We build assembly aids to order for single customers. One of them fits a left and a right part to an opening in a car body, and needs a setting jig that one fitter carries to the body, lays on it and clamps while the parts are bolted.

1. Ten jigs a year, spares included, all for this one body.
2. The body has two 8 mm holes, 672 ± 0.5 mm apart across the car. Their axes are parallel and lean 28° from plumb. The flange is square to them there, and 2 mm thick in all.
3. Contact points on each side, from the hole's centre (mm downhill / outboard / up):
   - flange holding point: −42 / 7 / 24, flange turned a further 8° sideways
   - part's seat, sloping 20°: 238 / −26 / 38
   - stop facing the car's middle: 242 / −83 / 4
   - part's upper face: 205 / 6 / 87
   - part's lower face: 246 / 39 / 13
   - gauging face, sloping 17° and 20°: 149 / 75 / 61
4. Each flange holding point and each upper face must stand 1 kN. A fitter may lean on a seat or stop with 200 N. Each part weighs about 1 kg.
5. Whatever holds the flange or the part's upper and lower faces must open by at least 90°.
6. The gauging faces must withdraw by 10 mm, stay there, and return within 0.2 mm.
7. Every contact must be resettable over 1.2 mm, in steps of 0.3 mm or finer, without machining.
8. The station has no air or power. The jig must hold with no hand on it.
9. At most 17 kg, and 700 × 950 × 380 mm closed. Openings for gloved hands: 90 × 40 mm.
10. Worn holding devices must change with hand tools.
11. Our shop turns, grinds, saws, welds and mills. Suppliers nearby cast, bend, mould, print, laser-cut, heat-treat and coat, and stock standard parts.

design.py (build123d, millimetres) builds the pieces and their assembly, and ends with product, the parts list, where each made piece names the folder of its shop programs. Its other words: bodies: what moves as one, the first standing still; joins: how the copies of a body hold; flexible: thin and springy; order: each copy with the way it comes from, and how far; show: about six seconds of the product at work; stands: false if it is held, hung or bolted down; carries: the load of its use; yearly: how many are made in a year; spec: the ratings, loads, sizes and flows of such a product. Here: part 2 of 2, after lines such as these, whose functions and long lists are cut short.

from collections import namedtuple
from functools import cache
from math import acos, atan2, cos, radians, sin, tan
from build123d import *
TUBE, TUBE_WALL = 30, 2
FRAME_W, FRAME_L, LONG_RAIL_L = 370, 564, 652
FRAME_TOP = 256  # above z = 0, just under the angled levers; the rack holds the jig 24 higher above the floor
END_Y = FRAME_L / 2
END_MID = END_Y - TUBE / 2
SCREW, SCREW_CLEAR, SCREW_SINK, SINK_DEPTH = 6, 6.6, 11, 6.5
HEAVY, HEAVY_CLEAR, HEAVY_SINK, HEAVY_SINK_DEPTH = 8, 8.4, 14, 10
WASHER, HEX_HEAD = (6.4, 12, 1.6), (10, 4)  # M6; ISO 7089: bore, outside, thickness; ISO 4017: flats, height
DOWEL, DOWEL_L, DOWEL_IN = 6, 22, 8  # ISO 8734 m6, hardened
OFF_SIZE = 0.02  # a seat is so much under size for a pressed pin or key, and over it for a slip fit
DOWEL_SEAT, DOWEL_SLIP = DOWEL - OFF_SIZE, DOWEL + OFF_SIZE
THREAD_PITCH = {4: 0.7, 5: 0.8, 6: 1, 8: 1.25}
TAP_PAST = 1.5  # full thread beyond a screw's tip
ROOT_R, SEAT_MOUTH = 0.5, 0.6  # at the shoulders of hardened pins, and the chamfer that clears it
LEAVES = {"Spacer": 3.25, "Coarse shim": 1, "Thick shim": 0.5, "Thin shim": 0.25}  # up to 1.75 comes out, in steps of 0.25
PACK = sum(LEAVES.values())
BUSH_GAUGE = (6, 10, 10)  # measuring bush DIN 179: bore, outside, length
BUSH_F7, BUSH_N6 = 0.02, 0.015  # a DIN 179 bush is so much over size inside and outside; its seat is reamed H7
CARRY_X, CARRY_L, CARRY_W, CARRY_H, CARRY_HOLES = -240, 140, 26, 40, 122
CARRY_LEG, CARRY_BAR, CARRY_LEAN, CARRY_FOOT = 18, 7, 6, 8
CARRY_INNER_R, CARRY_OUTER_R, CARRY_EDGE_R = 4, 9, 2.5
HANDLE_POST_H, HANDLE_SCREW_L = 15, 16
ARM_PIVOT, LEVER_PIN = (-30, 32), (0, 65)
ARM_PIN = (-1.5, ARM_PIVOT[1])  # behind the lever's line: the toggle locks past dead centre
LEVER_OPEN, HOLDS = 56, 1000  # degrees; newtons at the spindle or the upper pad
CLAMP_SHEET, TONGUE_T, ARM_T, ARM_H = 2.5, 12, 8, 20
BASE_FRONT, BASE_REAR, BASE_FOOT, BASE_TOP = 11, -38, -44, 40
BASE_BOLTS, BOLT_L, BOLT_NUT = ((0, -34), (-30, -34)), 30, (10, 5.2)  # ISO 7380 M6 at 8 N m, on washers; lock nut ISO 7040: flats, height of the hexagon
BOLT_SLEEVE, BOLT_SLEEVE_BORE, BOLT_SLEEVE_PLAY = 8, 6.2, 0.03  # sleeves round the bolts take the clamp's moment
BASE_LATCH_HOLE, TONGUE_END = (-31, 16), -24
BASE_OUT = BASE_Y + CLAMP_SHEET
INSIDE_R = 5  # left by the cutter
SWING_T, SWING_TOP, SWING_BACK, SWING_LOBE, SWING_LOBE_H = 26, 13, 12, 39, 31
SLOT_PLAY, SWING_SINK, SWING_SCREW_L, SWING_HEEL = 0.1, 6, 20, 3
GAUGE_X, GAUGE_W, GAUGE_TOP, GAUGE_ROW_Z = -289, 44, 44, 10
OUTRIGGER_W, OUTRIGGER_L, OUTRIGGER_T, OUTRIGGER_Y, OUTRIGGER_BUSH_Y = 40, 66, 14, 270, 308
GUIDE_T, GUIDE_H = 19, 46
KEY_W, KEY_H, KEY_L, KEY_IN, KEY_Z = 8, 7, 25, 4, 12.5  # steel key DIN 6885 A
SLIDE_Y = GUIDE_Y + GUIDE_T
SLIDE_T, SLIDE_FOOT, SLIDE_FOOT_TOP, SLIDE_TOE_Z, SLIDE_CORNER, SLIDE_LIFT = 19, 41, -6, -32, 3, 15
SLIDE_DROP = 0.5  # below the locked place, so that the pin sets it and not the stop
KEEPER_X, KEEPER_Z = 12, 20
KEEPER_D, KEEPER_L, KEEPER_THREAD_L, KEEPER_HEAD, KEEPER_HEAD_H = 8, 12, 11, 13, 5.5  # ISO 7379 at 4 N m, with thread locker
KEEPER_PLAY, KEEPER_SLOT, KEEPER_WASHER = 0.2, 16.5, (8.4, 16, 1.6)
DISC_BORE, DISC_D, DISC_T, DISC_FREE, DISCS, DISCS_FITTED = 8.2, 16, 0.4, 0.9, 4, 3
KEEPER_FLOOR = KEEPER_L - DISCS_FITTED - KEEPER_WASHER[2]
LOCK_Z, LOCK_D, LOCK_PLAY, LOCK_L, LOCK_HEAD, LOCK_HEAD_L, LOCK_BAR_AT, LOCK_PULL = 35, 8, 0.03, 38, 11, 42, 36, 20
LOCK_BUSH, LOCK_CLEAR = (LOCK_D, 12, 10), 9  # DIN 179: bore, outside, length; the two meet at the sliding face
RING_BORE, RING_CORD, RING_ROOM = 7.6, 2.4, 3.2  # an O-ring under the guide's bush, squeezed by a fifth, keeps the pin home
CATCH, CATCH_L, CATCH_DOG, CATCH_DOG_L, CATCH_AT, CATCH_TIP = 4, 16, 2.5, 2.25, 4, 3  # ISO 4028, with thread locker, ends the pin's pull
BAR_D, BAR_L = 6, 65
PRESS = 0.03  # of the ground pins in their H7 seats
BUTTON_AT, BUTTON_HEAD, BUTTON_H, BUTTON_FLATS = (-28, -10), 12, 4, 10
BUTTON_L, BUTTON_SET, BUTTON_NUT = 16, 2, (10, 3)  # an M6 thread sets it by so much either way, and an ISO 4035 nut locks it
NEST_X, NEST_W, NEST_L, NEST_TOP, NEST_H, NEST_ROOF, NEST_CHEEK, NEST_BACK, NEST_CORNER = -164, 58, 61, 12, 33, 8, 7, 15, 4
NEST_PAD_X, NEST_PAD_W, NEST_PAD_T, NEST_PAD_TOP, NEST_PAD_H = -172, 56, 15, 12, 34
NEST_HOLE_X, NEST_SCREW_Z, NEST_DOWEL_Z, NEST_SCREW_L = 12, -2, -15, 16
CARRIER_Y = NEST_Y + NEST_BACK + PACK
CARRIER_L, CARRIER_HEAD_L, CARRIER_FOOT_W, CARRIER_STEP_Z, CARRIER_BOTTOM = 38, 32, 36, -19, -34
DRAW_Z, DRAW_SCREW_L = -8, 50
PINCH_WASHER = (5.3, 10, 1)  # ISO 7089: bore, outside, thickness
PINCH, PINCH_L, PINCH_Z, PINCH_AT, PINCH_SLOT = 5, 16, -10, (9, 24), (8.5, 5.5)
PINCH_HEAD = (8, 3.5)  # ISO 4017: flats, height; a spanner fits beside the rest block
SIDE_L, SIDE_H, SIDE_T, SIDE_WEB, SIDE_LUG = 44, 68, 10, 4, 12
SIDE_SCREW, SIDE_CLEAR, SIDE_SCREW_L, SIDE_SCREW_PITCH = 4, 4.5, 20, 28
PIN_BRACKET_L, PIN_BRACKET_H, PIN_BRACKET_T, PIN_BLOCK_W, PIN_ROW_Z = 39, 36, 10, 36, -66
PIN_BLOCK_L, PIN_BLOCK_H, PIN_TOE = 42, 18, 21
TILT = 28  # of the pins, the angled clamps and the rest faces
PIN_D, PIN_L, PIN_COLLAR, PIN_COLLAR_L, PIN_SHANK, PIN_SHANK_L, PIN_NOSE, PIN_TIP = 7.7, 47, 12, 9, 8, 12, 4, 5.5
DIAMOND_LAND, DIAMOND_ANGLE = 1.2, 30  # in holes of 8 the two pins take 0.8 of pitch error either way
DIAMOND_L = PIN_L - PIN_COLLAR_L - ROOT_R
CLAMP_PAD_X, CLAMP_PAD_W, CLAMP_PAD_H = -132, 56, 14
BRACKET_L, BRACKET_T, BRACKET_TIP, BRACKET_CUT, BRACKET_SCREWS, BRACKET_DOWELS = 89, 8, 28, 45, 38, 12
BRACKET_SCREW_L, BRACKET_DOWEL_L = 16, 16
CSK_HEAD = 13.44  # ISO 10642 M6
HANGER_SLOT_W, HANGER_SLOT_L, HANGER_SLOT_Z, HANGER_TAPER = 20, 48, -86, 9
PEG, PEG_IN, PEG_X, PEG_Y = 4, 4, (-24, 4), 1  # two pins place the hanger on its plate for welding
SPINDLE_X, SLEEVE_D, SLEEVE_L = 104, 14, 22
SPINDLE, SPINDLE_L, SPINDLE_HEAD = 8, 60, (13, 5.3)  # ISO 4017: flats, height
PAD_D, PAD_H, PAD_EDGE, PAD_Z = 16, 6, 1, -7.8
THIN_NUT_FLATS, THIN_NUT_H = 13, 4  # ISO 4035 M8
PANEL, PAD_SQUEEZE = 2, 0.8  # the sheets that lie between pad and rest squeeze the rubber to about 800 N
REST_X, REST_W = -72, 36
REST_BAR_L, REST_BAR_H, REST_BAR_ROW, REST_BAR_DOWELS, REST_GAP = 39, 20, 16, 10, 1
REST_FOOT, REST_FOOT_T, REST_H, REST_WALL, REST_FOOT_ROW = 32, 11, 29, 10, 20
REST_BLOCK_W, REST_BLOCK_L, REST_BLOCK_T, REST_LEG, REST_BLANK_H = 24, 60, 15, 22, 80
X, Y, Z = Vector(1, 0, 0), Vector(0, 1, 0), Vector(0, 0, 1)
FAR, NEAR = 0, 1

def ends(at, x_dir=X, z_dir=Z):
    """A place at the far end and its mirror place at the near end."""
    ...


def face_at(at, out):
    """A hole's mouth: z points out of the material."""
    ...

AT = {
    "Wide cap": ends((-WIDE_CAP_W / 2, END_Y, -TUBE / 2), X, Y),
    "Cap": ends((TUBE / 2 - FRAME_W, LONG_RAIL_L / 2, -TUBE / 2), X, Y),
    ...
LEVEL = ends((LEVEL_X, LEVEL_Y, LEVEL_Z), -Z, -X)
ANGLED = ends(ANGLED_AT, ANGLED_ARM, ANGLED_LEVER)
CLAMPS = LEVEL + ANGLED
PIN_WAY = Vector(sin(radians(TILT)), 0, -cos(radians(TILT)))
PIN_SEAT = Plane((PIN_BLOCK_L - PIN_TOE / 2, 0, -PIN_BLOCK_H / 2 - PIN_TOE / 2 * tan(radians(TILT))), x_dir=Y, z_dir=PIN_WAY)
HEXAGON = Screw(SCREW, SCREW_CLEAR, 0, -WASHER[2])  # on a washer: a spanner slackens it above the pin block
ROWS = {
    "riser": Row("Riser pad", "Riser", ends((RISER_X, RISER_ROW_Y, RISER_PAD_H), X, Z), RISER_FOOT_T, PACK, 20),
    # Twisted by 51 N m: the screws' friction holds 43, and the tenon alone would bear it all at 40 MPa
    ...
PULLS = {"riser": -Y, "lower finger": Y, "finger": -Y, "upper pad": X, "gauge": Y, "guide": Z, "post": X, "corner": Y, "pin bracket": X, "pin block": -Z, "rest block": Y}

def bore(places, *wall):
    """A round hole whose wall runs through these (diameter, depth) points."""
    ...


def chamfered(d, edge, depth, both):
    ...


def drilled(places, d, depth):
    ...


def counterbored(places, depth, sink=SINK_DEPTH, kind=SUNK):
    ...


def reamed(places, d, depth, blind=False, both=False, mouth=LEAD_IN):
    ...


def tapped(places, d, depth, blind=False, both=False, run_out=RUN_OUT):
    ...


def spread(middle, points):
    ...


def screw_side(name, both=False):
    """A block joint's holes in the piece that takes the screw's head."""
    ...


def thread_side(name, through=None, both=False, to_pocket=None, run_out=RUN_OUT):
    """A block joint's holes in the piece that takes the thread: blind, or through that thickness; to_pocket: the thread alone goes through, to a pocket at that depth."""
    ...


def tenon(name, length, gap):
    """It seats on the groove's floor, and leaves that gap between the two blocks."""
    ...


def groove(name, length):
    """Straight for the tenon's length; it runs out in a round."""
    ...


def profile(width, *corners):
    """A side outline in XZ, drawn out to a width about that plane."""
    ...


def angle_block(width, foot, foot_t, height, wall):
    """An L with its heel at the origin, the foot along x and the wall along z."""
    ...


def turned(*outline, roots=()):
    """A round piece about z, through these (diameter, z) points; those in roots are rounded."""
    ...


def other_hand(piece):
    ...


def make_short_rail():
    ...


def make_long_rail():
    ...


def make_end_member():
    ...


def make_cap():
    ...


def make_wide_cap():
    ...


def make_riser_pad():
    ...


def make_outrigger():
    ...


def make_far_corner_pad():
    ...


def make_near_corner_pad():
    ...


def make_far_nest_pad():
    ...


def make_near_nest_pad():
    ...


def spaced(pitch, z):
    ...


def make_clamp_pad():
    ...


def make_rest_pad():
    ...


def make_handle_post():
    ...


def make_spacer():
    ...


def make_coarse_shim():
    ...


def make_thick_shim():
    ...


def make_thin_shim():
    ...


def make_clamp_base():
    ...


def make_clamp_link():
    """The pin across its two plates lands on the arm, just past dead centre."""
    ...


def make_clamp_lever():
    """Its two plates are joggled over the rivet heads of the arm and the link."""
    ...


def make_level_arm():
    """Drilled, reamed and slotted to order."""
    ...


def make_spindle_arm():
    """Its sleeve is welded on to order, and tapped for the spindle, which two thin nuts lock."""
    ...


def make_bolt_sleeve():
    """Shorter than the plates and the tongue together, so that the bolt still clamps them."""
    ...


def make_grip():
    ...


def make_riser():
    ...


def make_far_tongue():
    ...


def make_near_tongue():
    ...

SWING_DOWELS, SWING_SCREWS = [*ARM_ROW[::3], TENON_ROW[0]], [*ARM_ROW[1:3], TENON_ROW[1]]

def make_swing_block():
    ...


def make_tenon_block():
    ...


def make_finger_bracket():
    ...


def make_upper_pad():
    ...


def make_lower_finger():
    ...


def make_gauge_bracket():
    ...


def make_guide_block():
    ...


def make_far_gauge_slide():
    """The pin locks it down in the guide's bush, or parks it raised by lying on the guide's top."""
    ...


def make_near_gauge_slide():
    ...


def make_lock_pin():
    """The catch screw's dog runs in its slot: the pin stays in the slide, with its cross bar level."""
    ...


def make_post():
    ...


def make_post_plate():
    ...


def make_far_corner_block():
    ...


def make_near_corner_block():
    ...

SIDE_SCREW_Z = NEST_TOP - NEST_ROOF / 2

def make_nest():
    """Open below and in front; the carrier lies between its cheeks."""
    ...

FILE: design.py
def make_carrier():
    width = NEST_W - 2 * NEST_CHEEK - SLOT_PLAY
    with BuildPart() as carrier:
        with BuildSketch(Plane.XY.offset(CARRIER_STEP_Z)):
            Rectangle(CARRIER_HEAD_L, width, align=(Align.MIN, Align.CENTER))
        extrude(amount=NEST_TOP - NEST_ROOF - CARRIER_STEP_Z)
        with BuildSketch(Plane.XY.offset(CARRIER_STEP_Z)):
            Rectangle(CARRIER_L, CARRIER_FOOT_W, align=(Align.MIN, Align.CENTER))
        extrude(amount=CARRIER_BOTTOM - CARRIER_STEP_Z)
        drilled([face_at((CARRIER_HEAD_L, 0, DRAW_Z), X)], SCREW_CLEAR, CARRIER_HEAD_L)
        tapped([face_at((x, side * width / 2, PINCH_Z), Y * side) for x in PINCH_AT for side in (-1, 1)], PINCH, PINCH_L - PINCH_WASHER[2] - NEST_CHEEK + TAP_PAST, blind=True)
        thread_side("pin bracket")
    return carrier.part


def make_side_plate():
    """Its lower lug backs the pin bracket against side loads."""
    web = SIDE_WEB - SIDE_T
    with BuildPart() as plate:
        profile(SIDE_L, (0, 0), (-SIDE_T, 0), (-SIDE_T, -SIDE_H), (0, -SIDE_H), (0, SIDE_LUG - SIDE_H), (web, SIDE_LUG - SIDE_H), (web, -SIDE_LUG), (0, -SIDE_LUG))
        drilled([face_at((0, side * SIDE_SCREW_PITCH / 2, SIDE_SCREW_Z - NEST_TOP), X) for side in (-1, 1)], SIDE_CLEAR, SIDE_T)
    return plate.part


def make_pin_bracket():
    with BuildPart() as bracket:
        angle_block(PIN_BLOCK_W, PIN_BRACKET_L, PIN_BRACKET_T, PIN_BRACKET_H, PIN_BRACKET_T)
        screw_side("pin bracket")
        screw_side("pin block")
    return bracket.part


def make_pin_block():
    half, toe = PIN_BLOCK_H / 2, PIN_BLOCK_L - PIN_TOE
    with BuildPart() as block:
        profile(PIN_BLOCK_W, (0, half), (0, -half), (toe, -half), (toe, -half - PIN_TOE * tan(radians(TILT))), (PIN_BLOCK_L, -half), (PIN_BLOCK_L, half))
        reamed([PIN_SEAT.location], PIN_SHANK, PIN_SHANK_L + 1, blind=True, mouth=SEAT_MOUTH)
        thread_side("pin block")
    return block.part


def make_round_pin():
    d = PIN_SHANK + PRESS
    return turned((0, -PIN_SHANK_L), (d - 1, -PIN_SHANK_L), (d, 1 - PIN_SHANK_L), (d, 0), (PIN_COLLAR, 0), (PIN_COLLAR, PIN_COLLAR_L - 0.5), (PIN_COLLAR - 1, PIN_COLLAR_L),
                  (PIN_D, PIN_COLLAR_L), (PIN_D, PIN_L - PIN_NOSE), (PIN_TIP, PIN_L), (0, PIN_L), roots=[(d, 0), (PIN_D, PIN_COLLAR_L)])


def diamond():
    land = (PIN_D**2 - DIAMOND_LAND**2) ** 0.5 / 2
    waist, reach = DIAMOND_LAND / 2 + land * tan(radians(DIAMOND_ANGLE)), land + DIAMOND_LAND / 2 / tan(radians(DIAMOND_ANGLE))
    return (waist, 0), (0, reach), (-waist, 0), (0, -reach)


def make_diamond_pin():
    """Relieved toward the round pin from its tip to its collar, so that the two holes' distance may vary."""
    blank = make_round_pin()
    with BuildPart() as pin:
        add(blank)
        with BuildSketch(Plane.XY.offset(PIN_L)):
            Circle(PIN_COLLAR)
            Polygon(*diamond(), align=None, mode=Mode.SUBTRACT)
        extrude(amount=-DIAMOND_L, mode=Mode.SUBTRACT)
    return pin.part


# ---- Angled clamp's bracket
HANGER_FACE = Plane(ANGLED[FAR].inverse() * AT["Bracket plate"][FAR])  # the plate's underside
PEGS = [HANGER_FACE.to_local_coords(HANGER_FACE.intersect(Axis((x, PEG_Y, 0), Z))) for x in PEG_X]


def make_far_bracket_plate():
    """Its seat and its holes are machined after welding, from the hanger's two bolt holes."""
    left, right, outer = -CLAMP_PAD_W / 2, CLAMP_PAD_W / 2, TUBE / 2
    inner = outer - BRACKET_L
    with BuildPart() as plate:
        with BuildSketch():
            Polygon((left, outer), (left, inner), (left + BRACKET_TIP, inner), (right, inner + BRACKET_CUT), (right, outer), align=None)
        extrude(amount=BRACKET_T)
        bore(spaced(BRACKET_SCREWS, BRACKET_T), *chamfered(SCREW_CLEAR, (CSK_HEAD - SCREW_CLEAR) / 2, BRACKET_T, False))
        reamed(spaced(BRACKET_DOWELS, BRACKET_T), DOWEL_SLIP, BRACKET_T)
        reamed([face_at(at, -Z) for at in PEGS], PEG + OFF_SIZE, PEG_IN + 0.5, blind=True)
    return plate.part


def make_near_bracket_plate():
    return other_hand(make_far_bracket_plate())


def make_far_hanger():
    top = HANGER_SLOT_Z - HANGER_SLOT_L
    with BuildPart() as hanger:
        with BuildSketch(Plane.XZ):
            Polygon((BASE_REAR + HANGER_TAPER, top), (BASE_FRONT, top), (BASE_FRONT, TONGUE_END), (BASE_REAR, TONGUE_END), (BASE_REAR, HANGER_SLOT_Z), align=None)
            with Locations(((BASE_REAR + BASE_FRONT) / 2, HANGER_SLOT_Z)):
                SlotOverall(HANGER_SLOT_L, HANGER_SLOT_W, rotation=90, mode=Mode.SUBTRACT)
        extrude(amount=TONGUE_T / 2, both=True)
        reamed([face_at((x, TONGUE_T / 2, z), Y) for x, z in BASE_BOLTS], BOLT_SLEEVE, TONGUE_T, both=True)
        split(bisect_by=HANGER_FACE, keep=Keep.BOTTOM)
        reamed(spread(HANGER_FACE.location, PEGS), PEG - OFF_SIZE, PEG_IN + 0.5, blind=True)
    return hanger.part


def make_near_hanger():
    return other_hand(make_far_hanger())


# ---- Rest block and its mount
def make_rest_bar():
    with BuildPart() as bar:
        Box(REST_BAR_L, REST_W, REST_BAR_H, align=(Align.MIN, Align.CENTER, Align.MIN))
        groove("rest bracket", REST_W)
        screw_side("rest bar")
        thread_side("rest bracket")
    return bar.part


def make_rest_bracket():
    with BuildPart() as bracket:
        angle_block(REST_W, REST_FOOT, REST_FOOT_T, REST_H, REST_WALL)
        tenon("rest bracket", REST_W, REST_GAP)
        screw_side("rest bracket", both=True)
        thread_side("rest block", REST_FOOT_T)
    return bracket.part


REST_FACE = Plane(AT["Rest block"][FAR].inverse() * ANGLED[FAR] * Pos(SPINDLE_X, 0, PAD_Z + PAD_SQUEEZE - PANEL))  # square to the spindle


def make_far_rest_block():
    right = REST_W / 2
    left = right - REST_BLOCK_L
    with BuildPart() as block:
        profile(REST_BLOCK_W, (right, 0), (left, 0), (left, -REST_BLANK_H), (left + REST_LEG, -REST_BLANK_H), (left + REST_LEG, -REST_BLOCK_T), (right, -REST_BLOCK_T))
        fillet(block.edges().filter_by(Axis.Y).sort_by_distance((left + REST_LEG, 0, -REST_BLOCK_T))[0], INSIDE_R)
        split(bisect_by=REST_FACE, keep=Keep.BOTTOM)
        screw_side("rest block", both=True)
    return block.part


def make_near_rest_block():
    return other_hand(make_far_rest_block())


# ---- Bought parts
CAP_HEAD = {4: (7, 3), 6: (10, 5), 8: (13, 6)}  # head diameter and key


def with_socket(blank, top, key, depth):
    with BuildPart() as screw:
        add(blank)
        with BuildSketch(Plane.XY.offset(top)):
            RegularPolygon(key / 2, 6, major_radius=False)
        extrude(amount=-depth, mode=Mode.SUBTRACT)
    return screw.part


def shank(d, length):
    return (0, -length), (d - 1.2, -length), (d, 0.6 - length)


@cache
def make_cap_screw(d, length):
    head, key = CAP_HEAD[d]
    return with_socket(turned(*shank(d, length), (d, 0), (head, 0), (head, 0.9 * d), (0.9 * head, d), (0, d)), d, key, 0.55 * d)


def make_button_screw():
    return with_socket(turned(*shank(SCREW, BOLT_L), (SCREW, 0), (10.5, 0), (10.5, 0.5), (9.5, 1.3), (7.4, 2.5), (4.8, 3.3), (0, 3.3)), 3.3, 4, 2)


def make_sunk_screw():
    return with_socket(turned(*shank(SCREW, BRACKET_SCREW_L), (SCREW, (SCREW - CSK_HEAD) / 2), (CSK_HEAD, 0), (0, 0)), 0, 4, 2.5)


def make_shoulder_screw():
    top = KEEPER_L + KEEPER_HEAD_H
    blank = turned(*shank(SCREW, KEEPER_THREAD_L), (SCREW, 0), (KEEPER_D, 0), (KEEPER_D, KEEPER_L), (KEEPER_HEAD, KEEPER_L), (KEEPER_HEAD, top - 0.5), (KEEPER_HEAD - 1, top), (0, top))
    return with_socket(blank, top, 4, 3.3)


def make_nut(d, across, height):
    blank = turned((d, 0), (across, 0), (1.16 * across, 0.06 * across), (1.16 * across, height - 0.06 * across), (across, height), (d, height))
    with BuildPart() as nut:
        add(blank)
        with BuildSketch():
            RegularPolygon(across / 2, 6, major_radius=False)
        extrude(amount=height, mode=Mode.INTERSECT)
    return nut.part


def make_lock_nut():
    hexagon, height = make_nut(SCREW, *BOLT_NUT), BOLT_NUT[1]
    collar = turned((SCREW, height), (9.4, height), (8, 7), (SCREW, 7))
    with BuildPart() as nut:
        add([hexagon, collar])
    return nut.part


def make_hex_screw(d, length, across, height):
    head, stem = make_nut(d, across, height), turned(*shank(d, length), (d, height), (0, height))
    with BuildPart() as screw:
        add([head, stem])
    return screw.part


def make_catch_screw():
    """From its dog's end at z = 0."""
    blank = turned((0, 0), (CATCH_DOG, 0), (CATCH_DOG, CATCH_DOG_L), (CATCH, CATCH_DOG_L + 0.75), (CATCH, CATCH_L - 0.4), (CATCH - 0.8, CATCH_L), (0, CATCH_L))
    return with_socket(blank, CATCH_L, 2, 2.5)


def make_rest_button():
    blank = turned(*shank(SCREW, BUTTON_L), (SCREW, 0), (BUTTON_HEAD, 0), (BUTTON_HEAD, BUTTON_H - 1), (BUTTON_HEAD - 2, BUTTON_H), (0, BUTTON_H))
    with BuildPart() as button:
        add(blank)
        Box(BUTTON_HEAD + 1, BUTTON_FLATS, 2 * BUTTON_L + 1, mode=Mode.INTERSECT)
    return button.part


def make_key():
    with BuildPart() as key:
        with BuildSketch():
            SlotOverall(KEY_L, KEY_W)
        extrude(amount=KEY_H)
    return key.part


def make_disc_springs():
    """The stack at its free height, about z = 0; the discs meet on narrow lands at their rims and their bores."""
    land, stack = 0.3, []
    for k in range(DISCS):
        turn, rim = (-1) ** k, (k // 2 * 2 + 1 - DISCS / 2) * DISC_FREE
        cone = ((DISC_D, 0), (DISC_D - 2 * land, 0), (DISC_BORE, DISC_FREE - DISC_T), (DISC_BORE, DISC_FREE), (DISC_BORE + 2 * land, DISC_FREE), (DISC_D, DISC_T))
        stack.append(turned(*((d, rim - turn * z) for d, z in cone)))
    with BuildPart() as springs:
        add(stack)
    return springs.part


def make_pin_ring():
    with BuildPart() as ring:
        Torus((RING_BORE + RING_CORD) / 2, RING_CORD / 2)
    return ring.part


def make_ring(bore_d, outside, length):
    return turned((bore_d, 0), (outside, 0), (outside, length), (bore_d, length))


def make_drill_bush(bore_d, outside, length):
    """From its mouth at z = 0 down."""
    d, wide = bore_d + BUSH_F7, outside + BUSH_N6
    return turned((d, 0.5 - length), (d + 1, -length), (wide - 0.6, -length), (wide, 0.6 - length), (wide, 0), (d + 1, 0), (d, -0.5))


@cache
def make_dowel(d, length):
    edge = d / 10
    return turned((0, 0), (d - 2 * edge, 0), (d, edge), (d, length - edge), (d - 2 * edge, length), (0, length))


def make_spindle_pad():
    """From its face at z = 0; it is bonded on the spindle's hexagon head."""
    return turned((0, 0), (PAD_D - 2 * PAD_EDGE, 0), (PAD_D, PAD_EDGE), (PAD_D, PAD_H), (0, PAD_H))


def make_carrying_handle():
    outer, inner = CARRY_L / 2, CARRY_L / 2 - CARRY_LEG
    with BuildPart() as handle:
        with BuildSketch(Plane.XZ) as side:
            Polygon((-outer, 0), (-inner, 0), (-inner, CARRY_H - CARRY_BAR), (inner, CARRY_H - CARRY_BAR), (inner, 0), (outer, 0), (outer - CARRY_LEAN, CARRY_H), (CARRY_LEAN - outer, CARRY_H), align=None)
            fillet(side.vertices().group_by(Axis.Y)[1], CARRY_INNER_R)
            fillet(side.vertices().group_by(Axis.Y)[-1], CARRY_OUTER_R)
        extrude(amount=CARRY_W / 2, both=True)
        fillet([e for f in handle.faces().filter_by(Axis.Y) for e in f.edges() if e.center().Z > 0], CARRY_EDGE_R)
        counterbored(spaced(CARRY_HOLES, CARRY_H), CARRY_H, CARRY_H - CARRY_FOOT)
    return handle.part


# ---- Places of the small parts
def screw_name(row):
    return "Bracket bolt" if row.kind == HEXAGON else f"Screw M{row.kind.d}x{row.screw}"


def row_screws(piece):
    return [hole * Pos(0, 0, row.pack + row.thick - row.kind.depth) for row in ROWS.values() if screw_name(row) == piece for p in row.at for hole in spread(p, row.holes.screws)]


def row_dowels():
    return [hole * Pos(0, 0, -DOWEL_IN) for row in ROWS.values() for p in row.at for hole in spread(p, row.holes.dowels)]


def pack_places(name):
    far = Plane(ROWS[name].at[FAR])
    return ends(far.origin - Z * FRAME_TOP, PULLS[name], far.z_dir)


def leaves(name):
    """Where that leaf lies in each pack."""
    names = list(LEAVES)
    return [p * Pos(0, 0, sum(LEAVES[under] for under in names[:names.index(name)])) for p in PACKS]


def on_swing(holes, y):
    return [p * face_at((x, y, z), Y) for p in AT["Swing block"] for x, z in holes]


def on_nest(z, y):
    return [p * face_at((y, side * NEST_HOLE_X, z), X) for p in AT["Nest"] for side in (-1, 1)]


def paired(places):
    """Far copies first, then the near ones."""
    return [pair[end] for end in (FAR, NEAR) for pair in places]


PACKED = list(PULLS)
PACKS = [p for name in PACKED for p in pack_places(name)] + ends((NEST_X, CARRIER_Y - PACK, DRAW_Z), -Z, Y)
KEEPERS = [p * face_at((GUIDE_T, side * KEEPER_X, KEEPER_Z), X) for p in AT["Guide block"] for side in (-1, 1)]
PINCHES = paired([ends((NEST_X + NEST_W / 2, CARRIER_Y + y, PINCH_Z), Y, X) for y in PINCH_AT])
DRAWS = ends((NEST_X, CARRIER_Y + CARRIER_HEAD_L, DRAW_Z), X, Y)
BOLT_SIDE = (1, 1, 1, -1)  # the clamps' bolt heads face the same way at both ends
BOLTS = [c * face_at((x, side * BASE_OUT, z), Y * side) for c, side in zip(CLAMPS, BOLT_SIDE) for x, z in BASE_BOLTS]
NUTS = [p * Pos(0, 0, -2 * BASE_OUT) * Rot(180, 0, 0) for p in BOLTS]


# ---- Pieces, bodies, joints and order of assembly
ENDS, END_NAMES = (FAR, NEAR), ("far", "near")
CLAMP_NAMES = [f"{end} {kind}" for kind in ("level", "angled") for end in END_NAMES]
HANDED = ("Corner pad", "Nest pad", "Tongue", "Gauge slide", "Corner block", "Rest block", "Bracket plate", "Hanger")
LOCATING_PINS = ("Diamond pin-1", "Round pin-1")


def copy(piece, end):
    return f"{END_NAMES[end].title()} {piece.lower()}-1" if piece in HANDED else f"{piece}-{end + 1}"


def several(piece, k, count):
    """The k-th set of count copies."""
    return [f"{piece}-{k * count + i + 1}" for i in range(count)]


def pack_copies(k, end):
    return [f"{leaf}-{2 * k + end + 1}" for leaf in LEAVES]


def row_copies(name, end):
    """A block joint's shim pack, screws and dowels."""
    row, before = ROWS[name], list(ROWS.values())[:list(ROWS).index(name)]

    def numbered(piece, earlier, count):
        return [f"{piece}-{2 * earlier + end * count + i + 1}" for i in range(count)]

    screws = numbered(screw_name(row), sum(len(r.holes.screws) for r in before if screw_name(r) == screw_name(row)), len(row.holes.screws))
    dowels = numbered("Dowel", sum(len(r.holes.dowels) for r in before), len(row.holes.dowels))
    return pack_copies(PACKED.index(name), end) if row.pack else [], screws, dowels


def way(place, direction=Z):
    """A direction of that place, in the product."""
    return [round(v, 12) for v in (place * Pos(direction)).position - place.position]


def put(names, direction, travel=40):
    return {"put": [names] if isinstance(names, str) else names, "from": list(direction), "travel": travel}


def row_steps(name, end, onto_top=False):
    """Shim pack, block, screw and then the dowels; onto_top if it is the threaded piece that is added."""
    row, (pack, screw, dowels) = ROWS[name], row_copies(name, end)
    stack = [*reversed(pack), copy(row.base, end)] if onto_top else [*pack, copy(row.top, end)]
    side = way(row.at[end], -Z if onto_top else Z)
    washer = [put(copy("Bracket washer", end), way(row.at[end]), 10)] if row.kind == HEXAGON else []
    return [*(put(piece, side, 10) for piece in stack), *washer, put(screw + dowels, way(row.at[end]), 35)]


def frame_steps():
    steps = [{"put": ["Short rail-1"]}, put(several("End member", 0, 2), -X), put("Long rail-1", -X)]
    for end, out in zip(ENDS, (Y, -Y)):
        steps += [put([copy(p, end) for p in ("Wide cap", "Cap", "Nest pad")], out), put([copy(p, end) for p in ("Outrigger", "Corner pad")], -Z),
                  put([copy(p, end) for p in ("Riser pad", "Clamp pad", "Rest pad")], Z)]
    return steps + [put(several("Handle post", 0, 4), Z)]


def clamp_arm(k):
    return copy("Level arm" if k < 2 else "Spindle arm", k % 2)


def clamp_unit(k):
    return {"put": [*(f"{piece}-{k + 1}" for piece in ("Clamp base", "Clamp link", "Clamp lever", "Grip")), clamp_arm(k)]}


def bolt_steps(k):
    return [*(put(several(piece, k, 2), way(BOLTS[2 * k])) for piece in ("Bolt sleeve", "Bolt washer", "Clamp bolt")),
            *(put(several(piece, k, 2), way(NUTS[2 * k]), 12) for piece in ("Nut washer", "Clamp nut"))]


def end_steps(end):
    one, out = (lambda piece: copy(piece, end)), (Y, -Y)[end]
    angled, lever = CLAMP_NAMES[2 + end], way(ANGLED[end])
    nuts = several("Spindle nut", end, 2)
    swing_dowels, swing_screws = several("Swing dowel", end, 3), several("Swing screw", end, 3)
    return [
        *row_steps("post", end), *row_steps("post plate", end), *row_steps("corner", end, True),
        {"group": f"{END_NAMES[end]} button", "steps": [{"put": [one("Rest button")]}, put(one("Button nut"), out, 20)]}, put(f"@{END_NAMES[end]} button", -out, 15),

        put(one("Nest"), out), put(several("Nest screw", end, 2) + several("Nest dowel", end, 2), out, 70),
        *(put(leaf, out, 50) for leaf in pack_copies(len(PACKED), end)), put(one("Carrier"), out, 50), put(one("Draw washer"), out), put(one("Draw screw"), out, 60),
        put(several("Pinch washer", end, 2), X), put(several("Pinch screw", end, 2), X),
        *row_steps("pin bracket", end), *row_steps("pin block", end, True), put(LOCATING_PINS[end], PIN_WAY),
        put(one("Side plate"), -X), put(several("Side screw", end, 2), -X),

        {"group": f"{END_NAMES[end]} guide", "steps": [{"put": [one("Gauge bracket")]}, *row_steps("guide", end, True),
                                                       put([one("Pin ring"), one("Key")], out), put(one("Lock bush"), out)]},
        *(put(leaf, Z) for leaf in row_copies("gauge", end)[0]), put(f"@{END_NAMES[end]} guide", Z, 80), row_steps("gauge", end)[-1],
        {"group": f"{END_NAMES[end]} slide", "steps": [{"put": [one("Gauge slide")]}, put(f"Lock bush-{3 + end}", -out)]},
        put(f"@{END_NAMES[end]} slide", out), *(put(several(piece, end, 2), out) for piece in ("Slide washer", "Slide spring", "Shoulder screw")),
        {"group": f"{END_NAMES[end]} lock", "steps": [{"put": [one("Lock pin")]}, put(one("Cross bar"), X, 50)]}, put(f"@{END_NAMES[end]} lock", out), put(one("Catch screw"), -X, 25),

        {"group": angled + " clamp", "steps": [clamp_unit(2 + end),
                                               {"group": angled + " spindle", "steps": [{"put": [one("Spindle"), one("Spindle pad")]}, put(nuts[0], lever, 60)]},
                                               put(f"@{angled} spindle", way(ANGLED[end], -Z), 70), put(nuts[1], lever)]},
        {"group": angled + " unit", "steps": [{"put": [one("Hanger")]}, put(several("Hanger pin", end, 2), Z), put(one("Bracket plate"), Z), put(f"@{angled} clamp", lever), *bolt_steps(2 + end)]},
        {"put": [f"@{angled} unit"], "path": [list(Z * 2), list(-out * 140), list(-X * 100), list(Z * 300)]},
        put(several("Bracket screw", end, 2) + several("Bracket dowel", end, 2), Z),
        *row_steps("rest bar", end), {"group": f"{END_NAMES[end]} rest", "steps": [{"put": [one("Rest bracket")]}, *row_steps("rest block", end)]},
        {"put": [f"@{END_NAMES[end]} rest"], "path": [list(out * 5), list(Z * 150)]}, row_steps("rest bracket", end)[-1],

        *row_steps("riser", end), *row_steps("tongue", end, True),
        {"group": CLAMP_NAMES[end] + " clamp", "steps": [clamp_unit(end), put(one("Swing block"), -Z, 70), put(one("Tenon block"), X), put(swing_dowels + swing_screws, Y),
                                                         *row_steps("lower finger", end), *row_steps("finger", end), *row_steps("upper pad", end, True)]},
        put(f"@{CLAMP_NAMES[end]} clamp", -X, 140), *bolt_steps(end),
    ]


def bodies():
    found = {"frame": ["Short rail-1"]}
    for k, name in enumerate(CLAMP_NAMES):
        end = k % 2
        found[name + " lever"] = [f"Clamp lever-{k + 1}", f"Grip-{k + 1}"]
        found[name + " link"] = [f"Clamp link-{k + 1}"]
        if k < 2:
            blocks = [copy(p, end) for p in ("Level arm", "Swing block", "Tenon block", "Finger bracket", "Upper pad", "Lower finger")]
            small = [c for row in ("lower finger", "finger", "upper pad") for kind in row_copies(row, end) for c in kind]
            found[name + " arm"] = blocks + small + several("Swing dowel", end, 3) + several("Swing screw", end, 3)
        else:
            found[name + " arm"] = [copy(p, end) for p in ("Spindle arm", "Spindle", "Spindle pad")] + several("Spindle nut", end, 2)
    for end, name in enumerate(END_NAMES):
        found[name + " gauge"] = [copy("Gauge slide", end), copy("Catch screw", end), f"Lock bush-{3 + end}"]
        found[name + " lock"] = [copy("Lock pin", end), copy("Cross bar", end)]
    return found


def joins():
    """Welds are MAG fillets of 2 mm on the frame and 5 mm on the hangers; both weldments are stress relieved, and then machined."""
    found = []
    for end in ENDS:
        member = copy("End member", end)
        welds = [(member, "Short rail-1"), (member, "Long rail-1"), (copy("Wide cap", end), "Short rail-1"), (copy("Cap", end), "Long rail-1"), (copy("Riser pad", end), "Long rail-1"),
                 *((copy(p, end), member) for p in ("Outrigger", "Corner pad", "Nest pad", "Clamp pad", "Rest pad")), *((f"Handle post-{end + i}", member) for i in (1, 3)),
                 (copy("Hanger", end), copy("Bracket plate", end))]
        presses = [(dowel, copy(row.base, end)) for name, row in ROWS.items() for dowel in row_copies(name, end)[2]]
        presses += [(dowel, copy(base, end)) for kind, count, base in (("Nest dowel", 2, "Nest pad"), ("Bracket dowel", 2, "Clamp pad"), ("Swing dowel", 3, "Swing block"), ("Hanger pin", 2, "Hanger"))
                    for dowel in several(kind, end, count)]
        presses += [(copy(a, end), copy(b, end)) for a, b in (("Measuring bush", "Outrigger"), ("Lock bush", "Guide block"), ("Cross bar", "Lock pin"), ("Key", "Guide block"))]
        presses += [(f"Measuring bush-{3 + end}", copy("Nest pad", end)), (f"Lock bush-{3 + end}", copy("Gauge slide", end)), (LOCATING_PINS[end], copy("Pin block", end))]
        found += [[*pair, "weld"] for pair in welds] + [[*pair, "press"] for pair in presses]
    return found


def pivot(clamp, point):
    return {"at": list((clamp * Pos(point[0], 0, point[1])).position), "axis": way(clamp, -Y)}


def motions():
    joints, stops, loops = [], [], []
    for k, (name, clamp) in enumerate(zip(CLAMP_NAMES, CLAMPS)):
        lever, link, arm = (f"{name} {part}" for part in ("lever", "link", "arm"))
        # The unit's own brake, between its base and its lever, keeps it open
        base, handle = f"Clamp base-{k + 1}", f"Clamp lever-{k + 1}"
        joints += [{"name": lever, "type": "hinge", "on": "frame", "moves": lever, **pivot(clamp, (0, 0)), "range": [0, LEVER_OPEN], "holds_by": [base, handle]},
                   {"name": link, "type": "hinge", "on": lever, "moves": link, **pivot(clamp, LEVER_PIN)},
                   {"name": arm, "type": "hinge", "on": "frame", "moves": arm, **pivot(clamp, ARM_PIVOT)}]
        loops.append({"between": [link, arm], **pivot(clamp, ARM_PIN)})
        stops += [{"joint": lever, "at": 0, "between": [f"Clamp link-{k + 1}", clamp_arm(k)]}, {"joint": lever, "at": LEVER_OPEN, "between": [handle, base]}]
    for end, name in enumerate(END_NAMES):
        gauge, lock, at = name + " gauge", name + " lock", AT["Lock pin"][end]
        joints += [{"name": gauge, "type": "slide", "on": "frame", "moves": gauge, "at": list(at.position), "axis": list(Z), "range": [-SLIDE_DROP, SLIDE_LIFT], "after": {lock: LOCK_PULL},
                    "holds_by": [copy("Lock pin", end), copy("Lock bush", end)]},
                   {"name": lock, "type": "slide", "on": gauge, "moves": lock, "at": list(at.position), "axis": way(at), "range": [0, LOCK_PULL],
                    "holds_by": [copy("Pin ring", end), copy("Lock pin", end)]}]
        stops += [{"joint": gauge, "at": lift, "between": [copy("Gauge slide", end), f"Shoulder screw-{2 * end + 1}"]} for lift in (-SLIDE_DROP, SLIDE_LIFT)]
        stops += [{"joint": lock, "at": pull, "between": [copy("Lock pin", end), copy(piece, end)]} for pull, piece in ((0, "Gauge slide"), (LOCK_PULL, "Catch screw"))]
    return {"joints": joints, "stops": stops, "loops": loops}


def made(material, finish, *names):
    """A handed piece is two pieces."""
    names = [n for name in names for n in ([f"{end.title()} {name.lower()}" for end in END_NAMES] if name in HANDED else [name])]
    return {name: {"folder": name.lower().replace(" ", "_"), "material": material, "finish": finish} for name in names}


def hardened_dowel(length):
    return {"bought": f"hardened dowel pin ISO 8734 {DOWEL}x{length}", "material": "bearing steel 100Cr6", "finish": "steel", "grams": round(0.22 * length, 1)}


def clamp_part(grams, material="steel", finish="zinc steel"):
    return {"bought": f"vertical toggle clamp, straight base, solid arm {ARM_H}x{ARM_T}, holds 1 kN at its end, with friction brake", "material": material, "finish": finish, "grams": grams}


def spindle_part(grams, material, finish):
    return {"bought": f"toggle clamp spindle M{SPINDLE}x{SPINDLE_L}, hexagon head with bonded neoprene pad, 85 Shore A", "material": material, "finish": finish, "grams": grams}


def thread(d, start, end, male=True):
    return [{"male": male, "d": d, "pitch": THREAD_PITCH[d], "from": [0, 0, start], "to": [0, 0, end]}]


def both_ends(joint, value):
    return {f"{end} {joint}": value for end in END_NAMES}


if __name__ == "__main__":
    def copies(piece, places):
        return [place * piece for place in places]

    sleeve = Pos(SPINDLE_X, 0, ARM_PIVOT[1])
    button = BUTTON_NUT[1] + BUTTON_SET
    assembly = Compound(children=[
        Pos(-TUBE / 2, 0, FRAME_TOP - TUBE / 2) * Rot(0, 0, 90) * make_short_rail(),  # Short rail-1
        Pos(TUBE / 2 - FRAME_W, 0, FRAME_TOP - TUBE / 2) * Rot(0, 0, 90) * make_long_rail(),  # Long rail-1
        *copies(make_end_member(), ends((-FRAME_W / 2, END_MID, -TUBE / 2))),  # End member
        *copies(make_wide_cap(), AT["Wide cap"]),  # Wide cap
        *copies(make_cap(), AT["Cap"]),  # Cap
        *copies(make_riser_pad(), AT["Riser pad"]),  # Riser pad
        *copies(make_outrigger(), AT["Outrigger"]),  # Outrigger
        AT["Corner pad"][FAR] * make_far_corner_pad(),  # Far corner pad-1
        AT["Corner pad"][NEAR] * make_near_corner_pad(),  # Near corner pad-1
        AT["Nest pad"][FAR] * make_far_nest_pad(),  # Far nest pad-1
        AT["Nest pad"][NEAR] * make_near_nest_pad(),  # Near nest pad-1
        *copies(make_clamp_pad(), AT["Clamp pad"]),  # Clamp pad
        *copies(make_rest_pad(), AT["Rest pad"]),  # Rest pad
        *copies(make_handle_post(), AT["Handle post"]),  # Handle post
        *copies(make_drill_bush(*BUSH_GAUGE), ends((GAUGE_X, OUTRIGGER_BUSH_Y, -TUBE - OUTRIGGER_T), X, -Z) + ends((NEST_X, END_Y + NEST_PAD_T / 2, NEST_PAD_TOP - NEST_PAD_H), X, -Z)),  # Measuring bush
        *copies(make_carrying_handle(), AT["Carrying handle"]),  # Carrying handle
        *copies(make_cap_screw(SCREW, HANDLE_SCREW_L), [p * Pos(0, 0, HANDLE_POST_H + CARRY_FOOT) for p in AT["Handle post"]]),  # Handle screw

        *copies(make_riser(), AT["Riser"]),  # Riser
        AT["Tongue"][FAR] * make_far_tongue(),  # Far tongue-1
        AT["Tongue"][NEAR] * make_near_tongue(),  # Near tongue-1
        *copies(make_swing_block(), AT["Swing block"]),  # Swing block
        *copies(make_tenon_block(), AT["Tenon block"]),  # Tenon block
        *copies(make_finger_bracket(), AT["Finger bracket"]),  # Finger bracket
        *copies(make_upper_pad(), AT["Upper pad"]),  # Upper pad
        *copies(make_lower_finger(), AT["Lower finger"]),  # Lower finger

        *copies(make_gauge_bracket(), AT["Gauge bracket"]),  # Gauge bracket
        *copies(make_guide_block(), AT["Guide block"]),  # Guide block
        AT["Gauge slide"][FAR] * make_far_gauge_slide(),  # Far gauge slide-1
        AT["Gauge slide"][NEAR] * make_near_gauge_slide(),  # Near gauge slide-1
        *copies(make_key(), ends((GAUGE_X, SLIDE_Y - KEY_IN, KEY_Z), Z, Y)),  # Key
        *copies(make_shoulder_screw(), KEEPERS),  # Shoulder screw

        *copies(make_ring(*KEEPER_WASHER), [p * Pos(0, 0, KEEPER_FLOOR) for p in KEEPERS]),  # Slide washer
        *copies(make_disc_springs(), [p * Pos(0, 0, KEEPER_L - DISCS_FITTED / 2) for p in KEEPERS]),  # Slide spring
        *copies(make_drill_bush(*LOCK_BUSH), ends((GAUGE_X, SLIDE_Y, LOCK_Z), X, Y) + ends((GAUGE_X, SLIDE_Y, LOCK_Z), X, -Y)),  # Lock bush
        *copies(make_pin_ring(), [p * Pos(0, 0, -SLIDE_T - LOCK_BUSH[2] - RING_ROOM / 2) for p in AT["Lock pin"]]),  # Pin ring
        *copies(make_catch_screw(), [p * face_at((-CATCH_TIP, 0, -CATCH_AT), -X) for p in AT["Lock pin"]]),  # Catch screw
        *copies(make_lock_pin(), AT["Lock pin"]),  # Lock pin
        *copies(make_dowel(BAR_D, BAR_L), [p * face_at((-BAR_L / 2, 0, LOCK_BAR_AT), X) for p in AT["Lock pin"]]),  # Cross bar

        *copies(make_post(), AT["Post"]),  # Post
        *copies(make_post_plate(), AT["Post plate"]),  # Post plate
        AT["Corner block"][FAR] * make_far_corner_block(),  # Far corner block-1
        AT["Corner block"][NEAR] * make_near_corner_block(),  # Near corner block-1
        *copies(make_rest_button(), [p * Pos(0, 0, button) for p in AT["Rest button"]]),  # Rest button
        *copies(make_nut(SCREW, *BUTTON_NUT), AT["Rest button"]),  # Button nut

        *copies(make_nest(), AT["Nest"]),  # Nest
        *copies(make_carrier(), AT["Carrier"]),  # Carrier
        *copies(make_side_plate(), AT["Side plate"]),  # Side plate
        *copies(make_pin_bracket(), AT["Pin bracket"]),  # Pin bracket
        *copies(make_pin_block(), AT["Pin block"]),  # Pin block
        AT["Pin block"][FAR] * PIN_SEAT.location * make_diamond_pin(),  # Diamond pin-1
        AT["Pin block"][NEAR] * PIN_SEAT.location * make_round_pin(),  # Round pin-1
        *copies(make_cap_screw(SCREW, NEST_SCREW_L), on_nest(NEST_SCREW_Z, NEST_BACK - SINK_DEPTH)),  # Nest screw
        *copies(make_dowel(DOWEL, DOWEL_L), on_nest(NEST_DOWEL_Z, -DOWEL_IN)),  # Nest dowel
        *copies(make_ring(*WASHER), DRAWS),  # Draw washer
        *copies(make_cap_screw(SCREW, DRAW_SCREW_L), [p * Pos(0, 0, WASHER[2]) for p in DRAWS]),  # Draw screw
        *copies(make_ring(*PINCH_WASHER), PINCHES),  # Pinch washer
        *copies(make_hex_screw(PINCH, PINCH_L, *PINCH_HEAD), [p * Pos(0, 0, PINCH_WASHER[2]) for p in PINCHES]),  # Pinch screw
        *copies(make_cap_screw(SIDE_SCREW, SIDE_SCREW_L), [p * face_at((-SIDE_T, side * SIDE_SCREW_PITCH / 2, SIDE_SCREW_Z - NEST_TOP), -X) for p in AT["Side plate"] for side in (-1, 1)]),  # Side screw

        *copies(make_rest_bar(), AT["Rest bar"]),  # Rest bar
        *copies(make_rest_bracket(), AT["Rest bracket"]),  # Rest bracket
        AT["Rest block"][FAR] * make_far_rest_block(),  # Far rest block-1
        AT["Rest block"][NEAR] * make_near_rest_block(),  # Near rest block-1
        AT["Bracket plate"][FAR] * make_far_bracket_plate(),  # Far bracket plate-1
        AT["Bracket plate"][NEAR] * make_near_bracket_plate(),  # Near bracket plate-1
        ANGLED[FAR] * make_far_hanger(),  # Far hanger-1
        ANGLED[NEAR] * make_near_hanger(),  # Near hanger-1
        *copies(make_dowel(PEG, 2 * PEG_IN), [p * Pos(at.X, side * at.Y, -PEG_IN) for p, side in zip(AT["Bracket plate"], (1, -1)) for at in PEGS]),  # Hanger pin
        *copies(make_sunk_screw(), [p * s for p in AT["Bracket plate"] for s in spaced(BRACKET_SCREWS, BRACKET_T)]),  # Bracket screw
        *copies(make_dowel(DOWEL, BRACKET_DOWEL_L), [p * s for p in AT["Bracket plate"] for s in spaced(BRACKET_DOWELS, -DOWEL_IN - 0.5)]),  # Bracket dowel

        *copies(make_clamp_base(), CLAMPS),  # Clamp base
        *copies(make_clamp_link(), CLAMPS),  # Clamp link
        *copies(make_clamp_lever(), CLAMPS),  # Clamp lever
        *copies(make_grip(), CLAMPS),  # Grip
        *copies(make_level_arm(), LEVEL),  # Level arm
        *copies(make_spindle_arm(), ANGLED),  # Spindle arm
        *copies(make_hex_screw(SPINDLE, SPINDLE_L, *SPINDLE_HEAD), [c * face_at((SPINDLE_X, 0, PAD_Z + PAD_H + SPINDLE_HEAD[1]), -Z) for c in ANGLED]),  # Spindle
        *copies(make_spindle_pad(), [c * Pos(SPINDLE_X, 0, PAD_Z) for c in ANGLED]),  # Spindle pad
        *copies(make_nut(SPINDLE, THIN_NUT_FLATS, THIN_NUT_H), [c * sleeve * Pos(0, 0, z) for c in ANGLED for z in (-SLEEVE_L / 2 - THIN_NUT_H, SLEEVE_L / 2)]),  # Spindle nut
        *copies(make_bolt_sleeve(), [p * Pos(0, 0, -BASE_OUT) for p in BOLTS]),  # Bolt sleeve
        *copies(make_ring(*WASHER), BOLTS),  # Bolt washer
        *copies(make_button_screw(), [p * Pos(0, 0, WASHER[2]) for p in BOLTS]),  # Clamp bolt
        *copies(make_ring(*WASHER), NUTS),  # Nut washer
        *copies(make_lock_nut(), [p * Pos(0, 0, WASHER[2]) for p in NUTS]),  # Clamp nut
        *copies(make_cap_screw(SCREW, SWING_SCREW_L), on_swing(SWING_SCREWS, SWING_T / 2 - SWING_SINK)),  # Swing screw
        *copies(make_dowel(DOWEL, DOWEL_L), on_swing(SWING_DOWELS, -DOWEL_L / 2)),  # Swing dowel

        *copies(make_spacer(), leaves("Spacer")),  # Spacer
        *copies(make_coarse_shim(), leaves("Coarse shim")),  # Coarse shim
        *copies(make_thick_shim(), leaves("Thick shim")),  # Thick shim
        *copies(make_thin_shim(), leaves("Thin shim")),  # Thin shim
        *copies(make_dowel(DOWEL, DOWEL_L), row_dowels()),  # Dowel
        *copies(make_cap_screw(SCREW, 16), row_screws("Screw M6x16")),  # Screw M6x16
        *copies(make_cap_screw(SCREW, 18), row_screws("Screw M6x18")),  # Screw M6x18
        *copies(make_cap_screw(SCREW, 20), row_screws("Screw M6x20")),  # Screw M6x20
        *copies(make_cap_screw(SCREW, 25), row_screws("Screw M6x25")),  # Screw M6x25
        *copies(make_cap_screw(SCREW, 30), row_screws("Screw M6x30")),  # Screw M6x30
        *copies(make_cap_screw(HEAVY, 20), row_screws("Screw M8x20")),  # Screw M8x20
        *copies(make_hex_screw(SCREW, ROWS["pin bracket"].screw, *HEX_HEAD), row_screws("Bracket bolt")),  # Bracket bolt
        *copies(make_ring(*WASHER), [p * Pos(0, 0, -WASHER[2]) for p in row_screws("Bracket bolt")]),  # Bracket washer
    ])

product = {
    "name": "Hand-carried setting jig with four toggle clamps",
    "yearly": 10,
    "pieces": {
        **made("mild steel S235", "light grey paint", "Wide cap", "Cap"),
        **made("structural steel S355", "light grey paint", "Riser pad", "Outrigger", "Corner pad", "Nest pad", "Clamp pad", "Rest pad", "Handle post"),
        **made("structural steel S355", "light grey paint", "Short rail", "Long rail", "End member", "Bracket plate", "Hanger"),
        **made("aluminium 6061-T6", "aluminium", "Gauge bracket", "Post plate", "Nest", "Side plate"),
        **made("aluminium 7075-T6", "aluminium", "Riser", "Tongue", "Swing block", "Tenon block", "Finger bracket", "Lower finger", "Guide block", "Gauge slide", "Post", "Corner block"),
        **made("aluminium 7075-T6", "aluminium", "Carrier", "Pin bracket", "Pin block", "Rest bar", "Rest bracket", "Rest block"),
        **made("alloy steel 42CrMo4", "zinc steel", "Upper pad"),
        **made("alloy steel 42CrMo4", "steel", "Bolt sleeve"),
        **made("tool steel O1", "steel", "Lock pin", "Round pin", "Diamond pin"),
        **made("mild steel S235", "steel", "Spacer"),
        **made("stainless steel 304", "stainless steel", "Coarse shim", "Thick shim", "Thin shim"),
        "Clamp base": clamp_part(145),
        "Clamp link": clamp_part(43),
        "Clamp lever": clamp_part(139),
        "Grip": clamp_part(69, "PP", "light grey plastic"),
        "Level arm": clamp_part(147),
        "Spindle arm": {**clamp_part(183), "threads": [{"male": False, "d": SPINDLE, "pitch": THREAD_PITCH[SPINDLE],
                                                       "from": [SPINDLE_X, 0, ARM_PIVOT[1] - SLEEVE_L / 2], "to": [SPINDLE_X, 0, ARM_PIVOT[1] + SLEEVE_L / 2]}]},
        "Spindle": {**spindle_part(28, "steel", "zinc steel"), "threads": thread(SPINDLE, 0, -SPINDLE_L)},
        "Spindle pad": spindle_part(1.7, "rubber CR", "light grey rubber"),
        **{screw_name(row): {"bought": f"{'ISO4017' if row.kind == HEXAGON else 'ISO4762'} M{row.kind.d}x{row.screw}"} for row in ROWS.values()},
        **{name: hardened_dowel(DOWEL_L) for name in ("Dowel", "Nest dowel", "Swing dowel")},
        "Bracket dowel": hardened_dowel(BRACKET_DOWEL_L),
        "Cross bar": {"bought": f"ISO2338 {BAR_D}x{BAR_L}"},
        "Hanger pin": {"bought": f"ISO2338 {PEG}x{2 * PEG_IN}"},
        "Handle screw": {"bought": f"ISO4762 M6x{HANDLE_SCREW_L}"},
        "Nest screw": {"bought": f"ISO4762 M6x{NEST_SCREW_L}"},
        "Swing screw": {"bought": f"ISO4762 M6x{SWING_SCREW_L}"},
        "Draw screw": {"bought": f"ISO4762 M6x{DRAW_SCREW_L}", "finish": "zinc steel"},
        **{name: {"bought": "ISO7089 M6"} for name in ("Draw washer", "Bracket washer", "Bolt washer", "Nut washer")},
        "Pinch screw": {"bought": f"ISO4017 M{PINCH}x{PINCH_L}", "finish": "zinc steel"},
        "Pinch washer": {"bought": f"ISO7089 M{PINCH}"},
        "Side screw": {"bought": f"ISO4762 M{SIDE_SCREW}x{SIDE_SCREW_L}", "finish": "zinc steel"},
        "Bracket screw": {"bought": f"ISO10642 M6x{BRACKET_SCREW_L}", "finish": "zinc steel"},
        "Clamp bolt": {"bought": f"ISO7380 M6x{BOLT_L}", "finish": "zinc steel"},
        "Clamp nut": {"bought": "ISO7040 M6"},
        "Spindle nut": {"bought": f"ISO4035 M{SPINDLE}"},
        "Rest button": {"bought": f"stop screw M6x{BUTTON_L} with hardened head", "material": "steel", "finish": "steel", "grams": 6, "threads": thread(SCREW, 0, -BUTTON_L)},
        "Button nut": {"bought": "ISO4035 M6"},
        "Key": {"bought": f"parallel key DIN 6885 A {KEY_W}x{KEY_H}x{KEY_L}", "material": "steel C45", "finish": "steel", "grams": 10},
        "Slide washer": {"bought": "ISO7089 M8"},
        "Slide spring": {"bought": f"stack of {DISCS} disc springs DIN 2093 C {DISC_D}x{DISC_BORE}x{DISC_T}", "material": "spring steel", "finish": "steel", "grams": 2, "flexible": True},
        "Catch screw": {"bought": f"dog point set screw ISO 4028 M{CATCH}x{CATCH_L}", "material": "steel", "finish": "blackened steel", "grams": 1.2, "threads": thread(CATCH, CATCH_DOG_L + 0.75, CATCH_L)},
        "Pin ring": {"bought": f"ORING {RING_BORE}x{RING_CORD}"},
        "Shoulder screw": {"bought": "shoulder screw ISO 7379 8x12 M6", "material": "steel", "finish": "zinc steel", "grams": 12, "threads": thread(SCREW, 0, -KEEPER_THREAD_L)},
        "Lock bush": {"bought": "hardened drill bush DIN 179 B 8x10", "material": "steel", "finish": "steel", "grams": 5},
        "Measuring bush": {"bought": "hardened drill bush DIN 179 B 6x10", "material": "steel", "finish": "steel", "grams": 4},
        "Carrying handle": {"bought": "polyamide bridge handle 140, holes 122", "material": "PA6-GF30", "finish": "light grey plastic", "grams": 55},
    },
    "bodies": bodies(),
    "joins": joins(),
    **motions(),
    "order": [*frame_steps(), put(several("Measuring bush", 0, 4), -Z), *end_steps(FAR), *end_steps(NEAR),
              put(several("Carrying handle", 0, 2), Z), put(several("Handle screw", 0, 4), Z, 60)],
    "show": [
        {"move": {f"{name} lever": LEVER_OPEN for name in CLAMP_NAMES}, "seconds": 1.4},
        {"move": both_ends("lock", LOCK_PULL), "seconds": 0.5},
        {"move": both_ends("gauge", SLIDE_LIFT), "seconds": 0.5},
        {"move": both_ends("lock", 0), "seconds": 0.4},
        {"move": both_ends("lock", LOCK_PULL), "seconds": 0.4},
        {"move": both_ends("gauge", 0), "seconds": 0.5},
        {"move": both_ends("lock", 0), "seconds": 0.5},
        {"move": both_ends("angled lever", 0), "seconds": 1.2},
        {"move": both_ends("level lever", 0), "seconds": 1.2},
    ],
    "stands": False,
    "carries": [*({"on": [copy("Spindle", end)], "newtons": HOLDS, "way": way(ANGLED[end])} for end in ENDS),
                *({"on": [copy("Rest block", end)], "newtons": HOLDS, "way": way(ANGLED[end], -Z)} for end in ENDS),
                *({"on": [copy("Upper pad", end)], "newtons": HOLDS, "way": list(-X)} for end in ENDS),
                *({"on": [pin], "newtons": HOLDS / 2, "way": list(PIN_WAY.cross(Y))} for pin in LOCATING_PINS)],
    "spec": {
        "grams": 13000,
        "work": [{"drive": f"{name} lever", "by": "hand", "out": f"{name} arm", "travel": 90} for name in CLAMP_NAMES],
    },
}
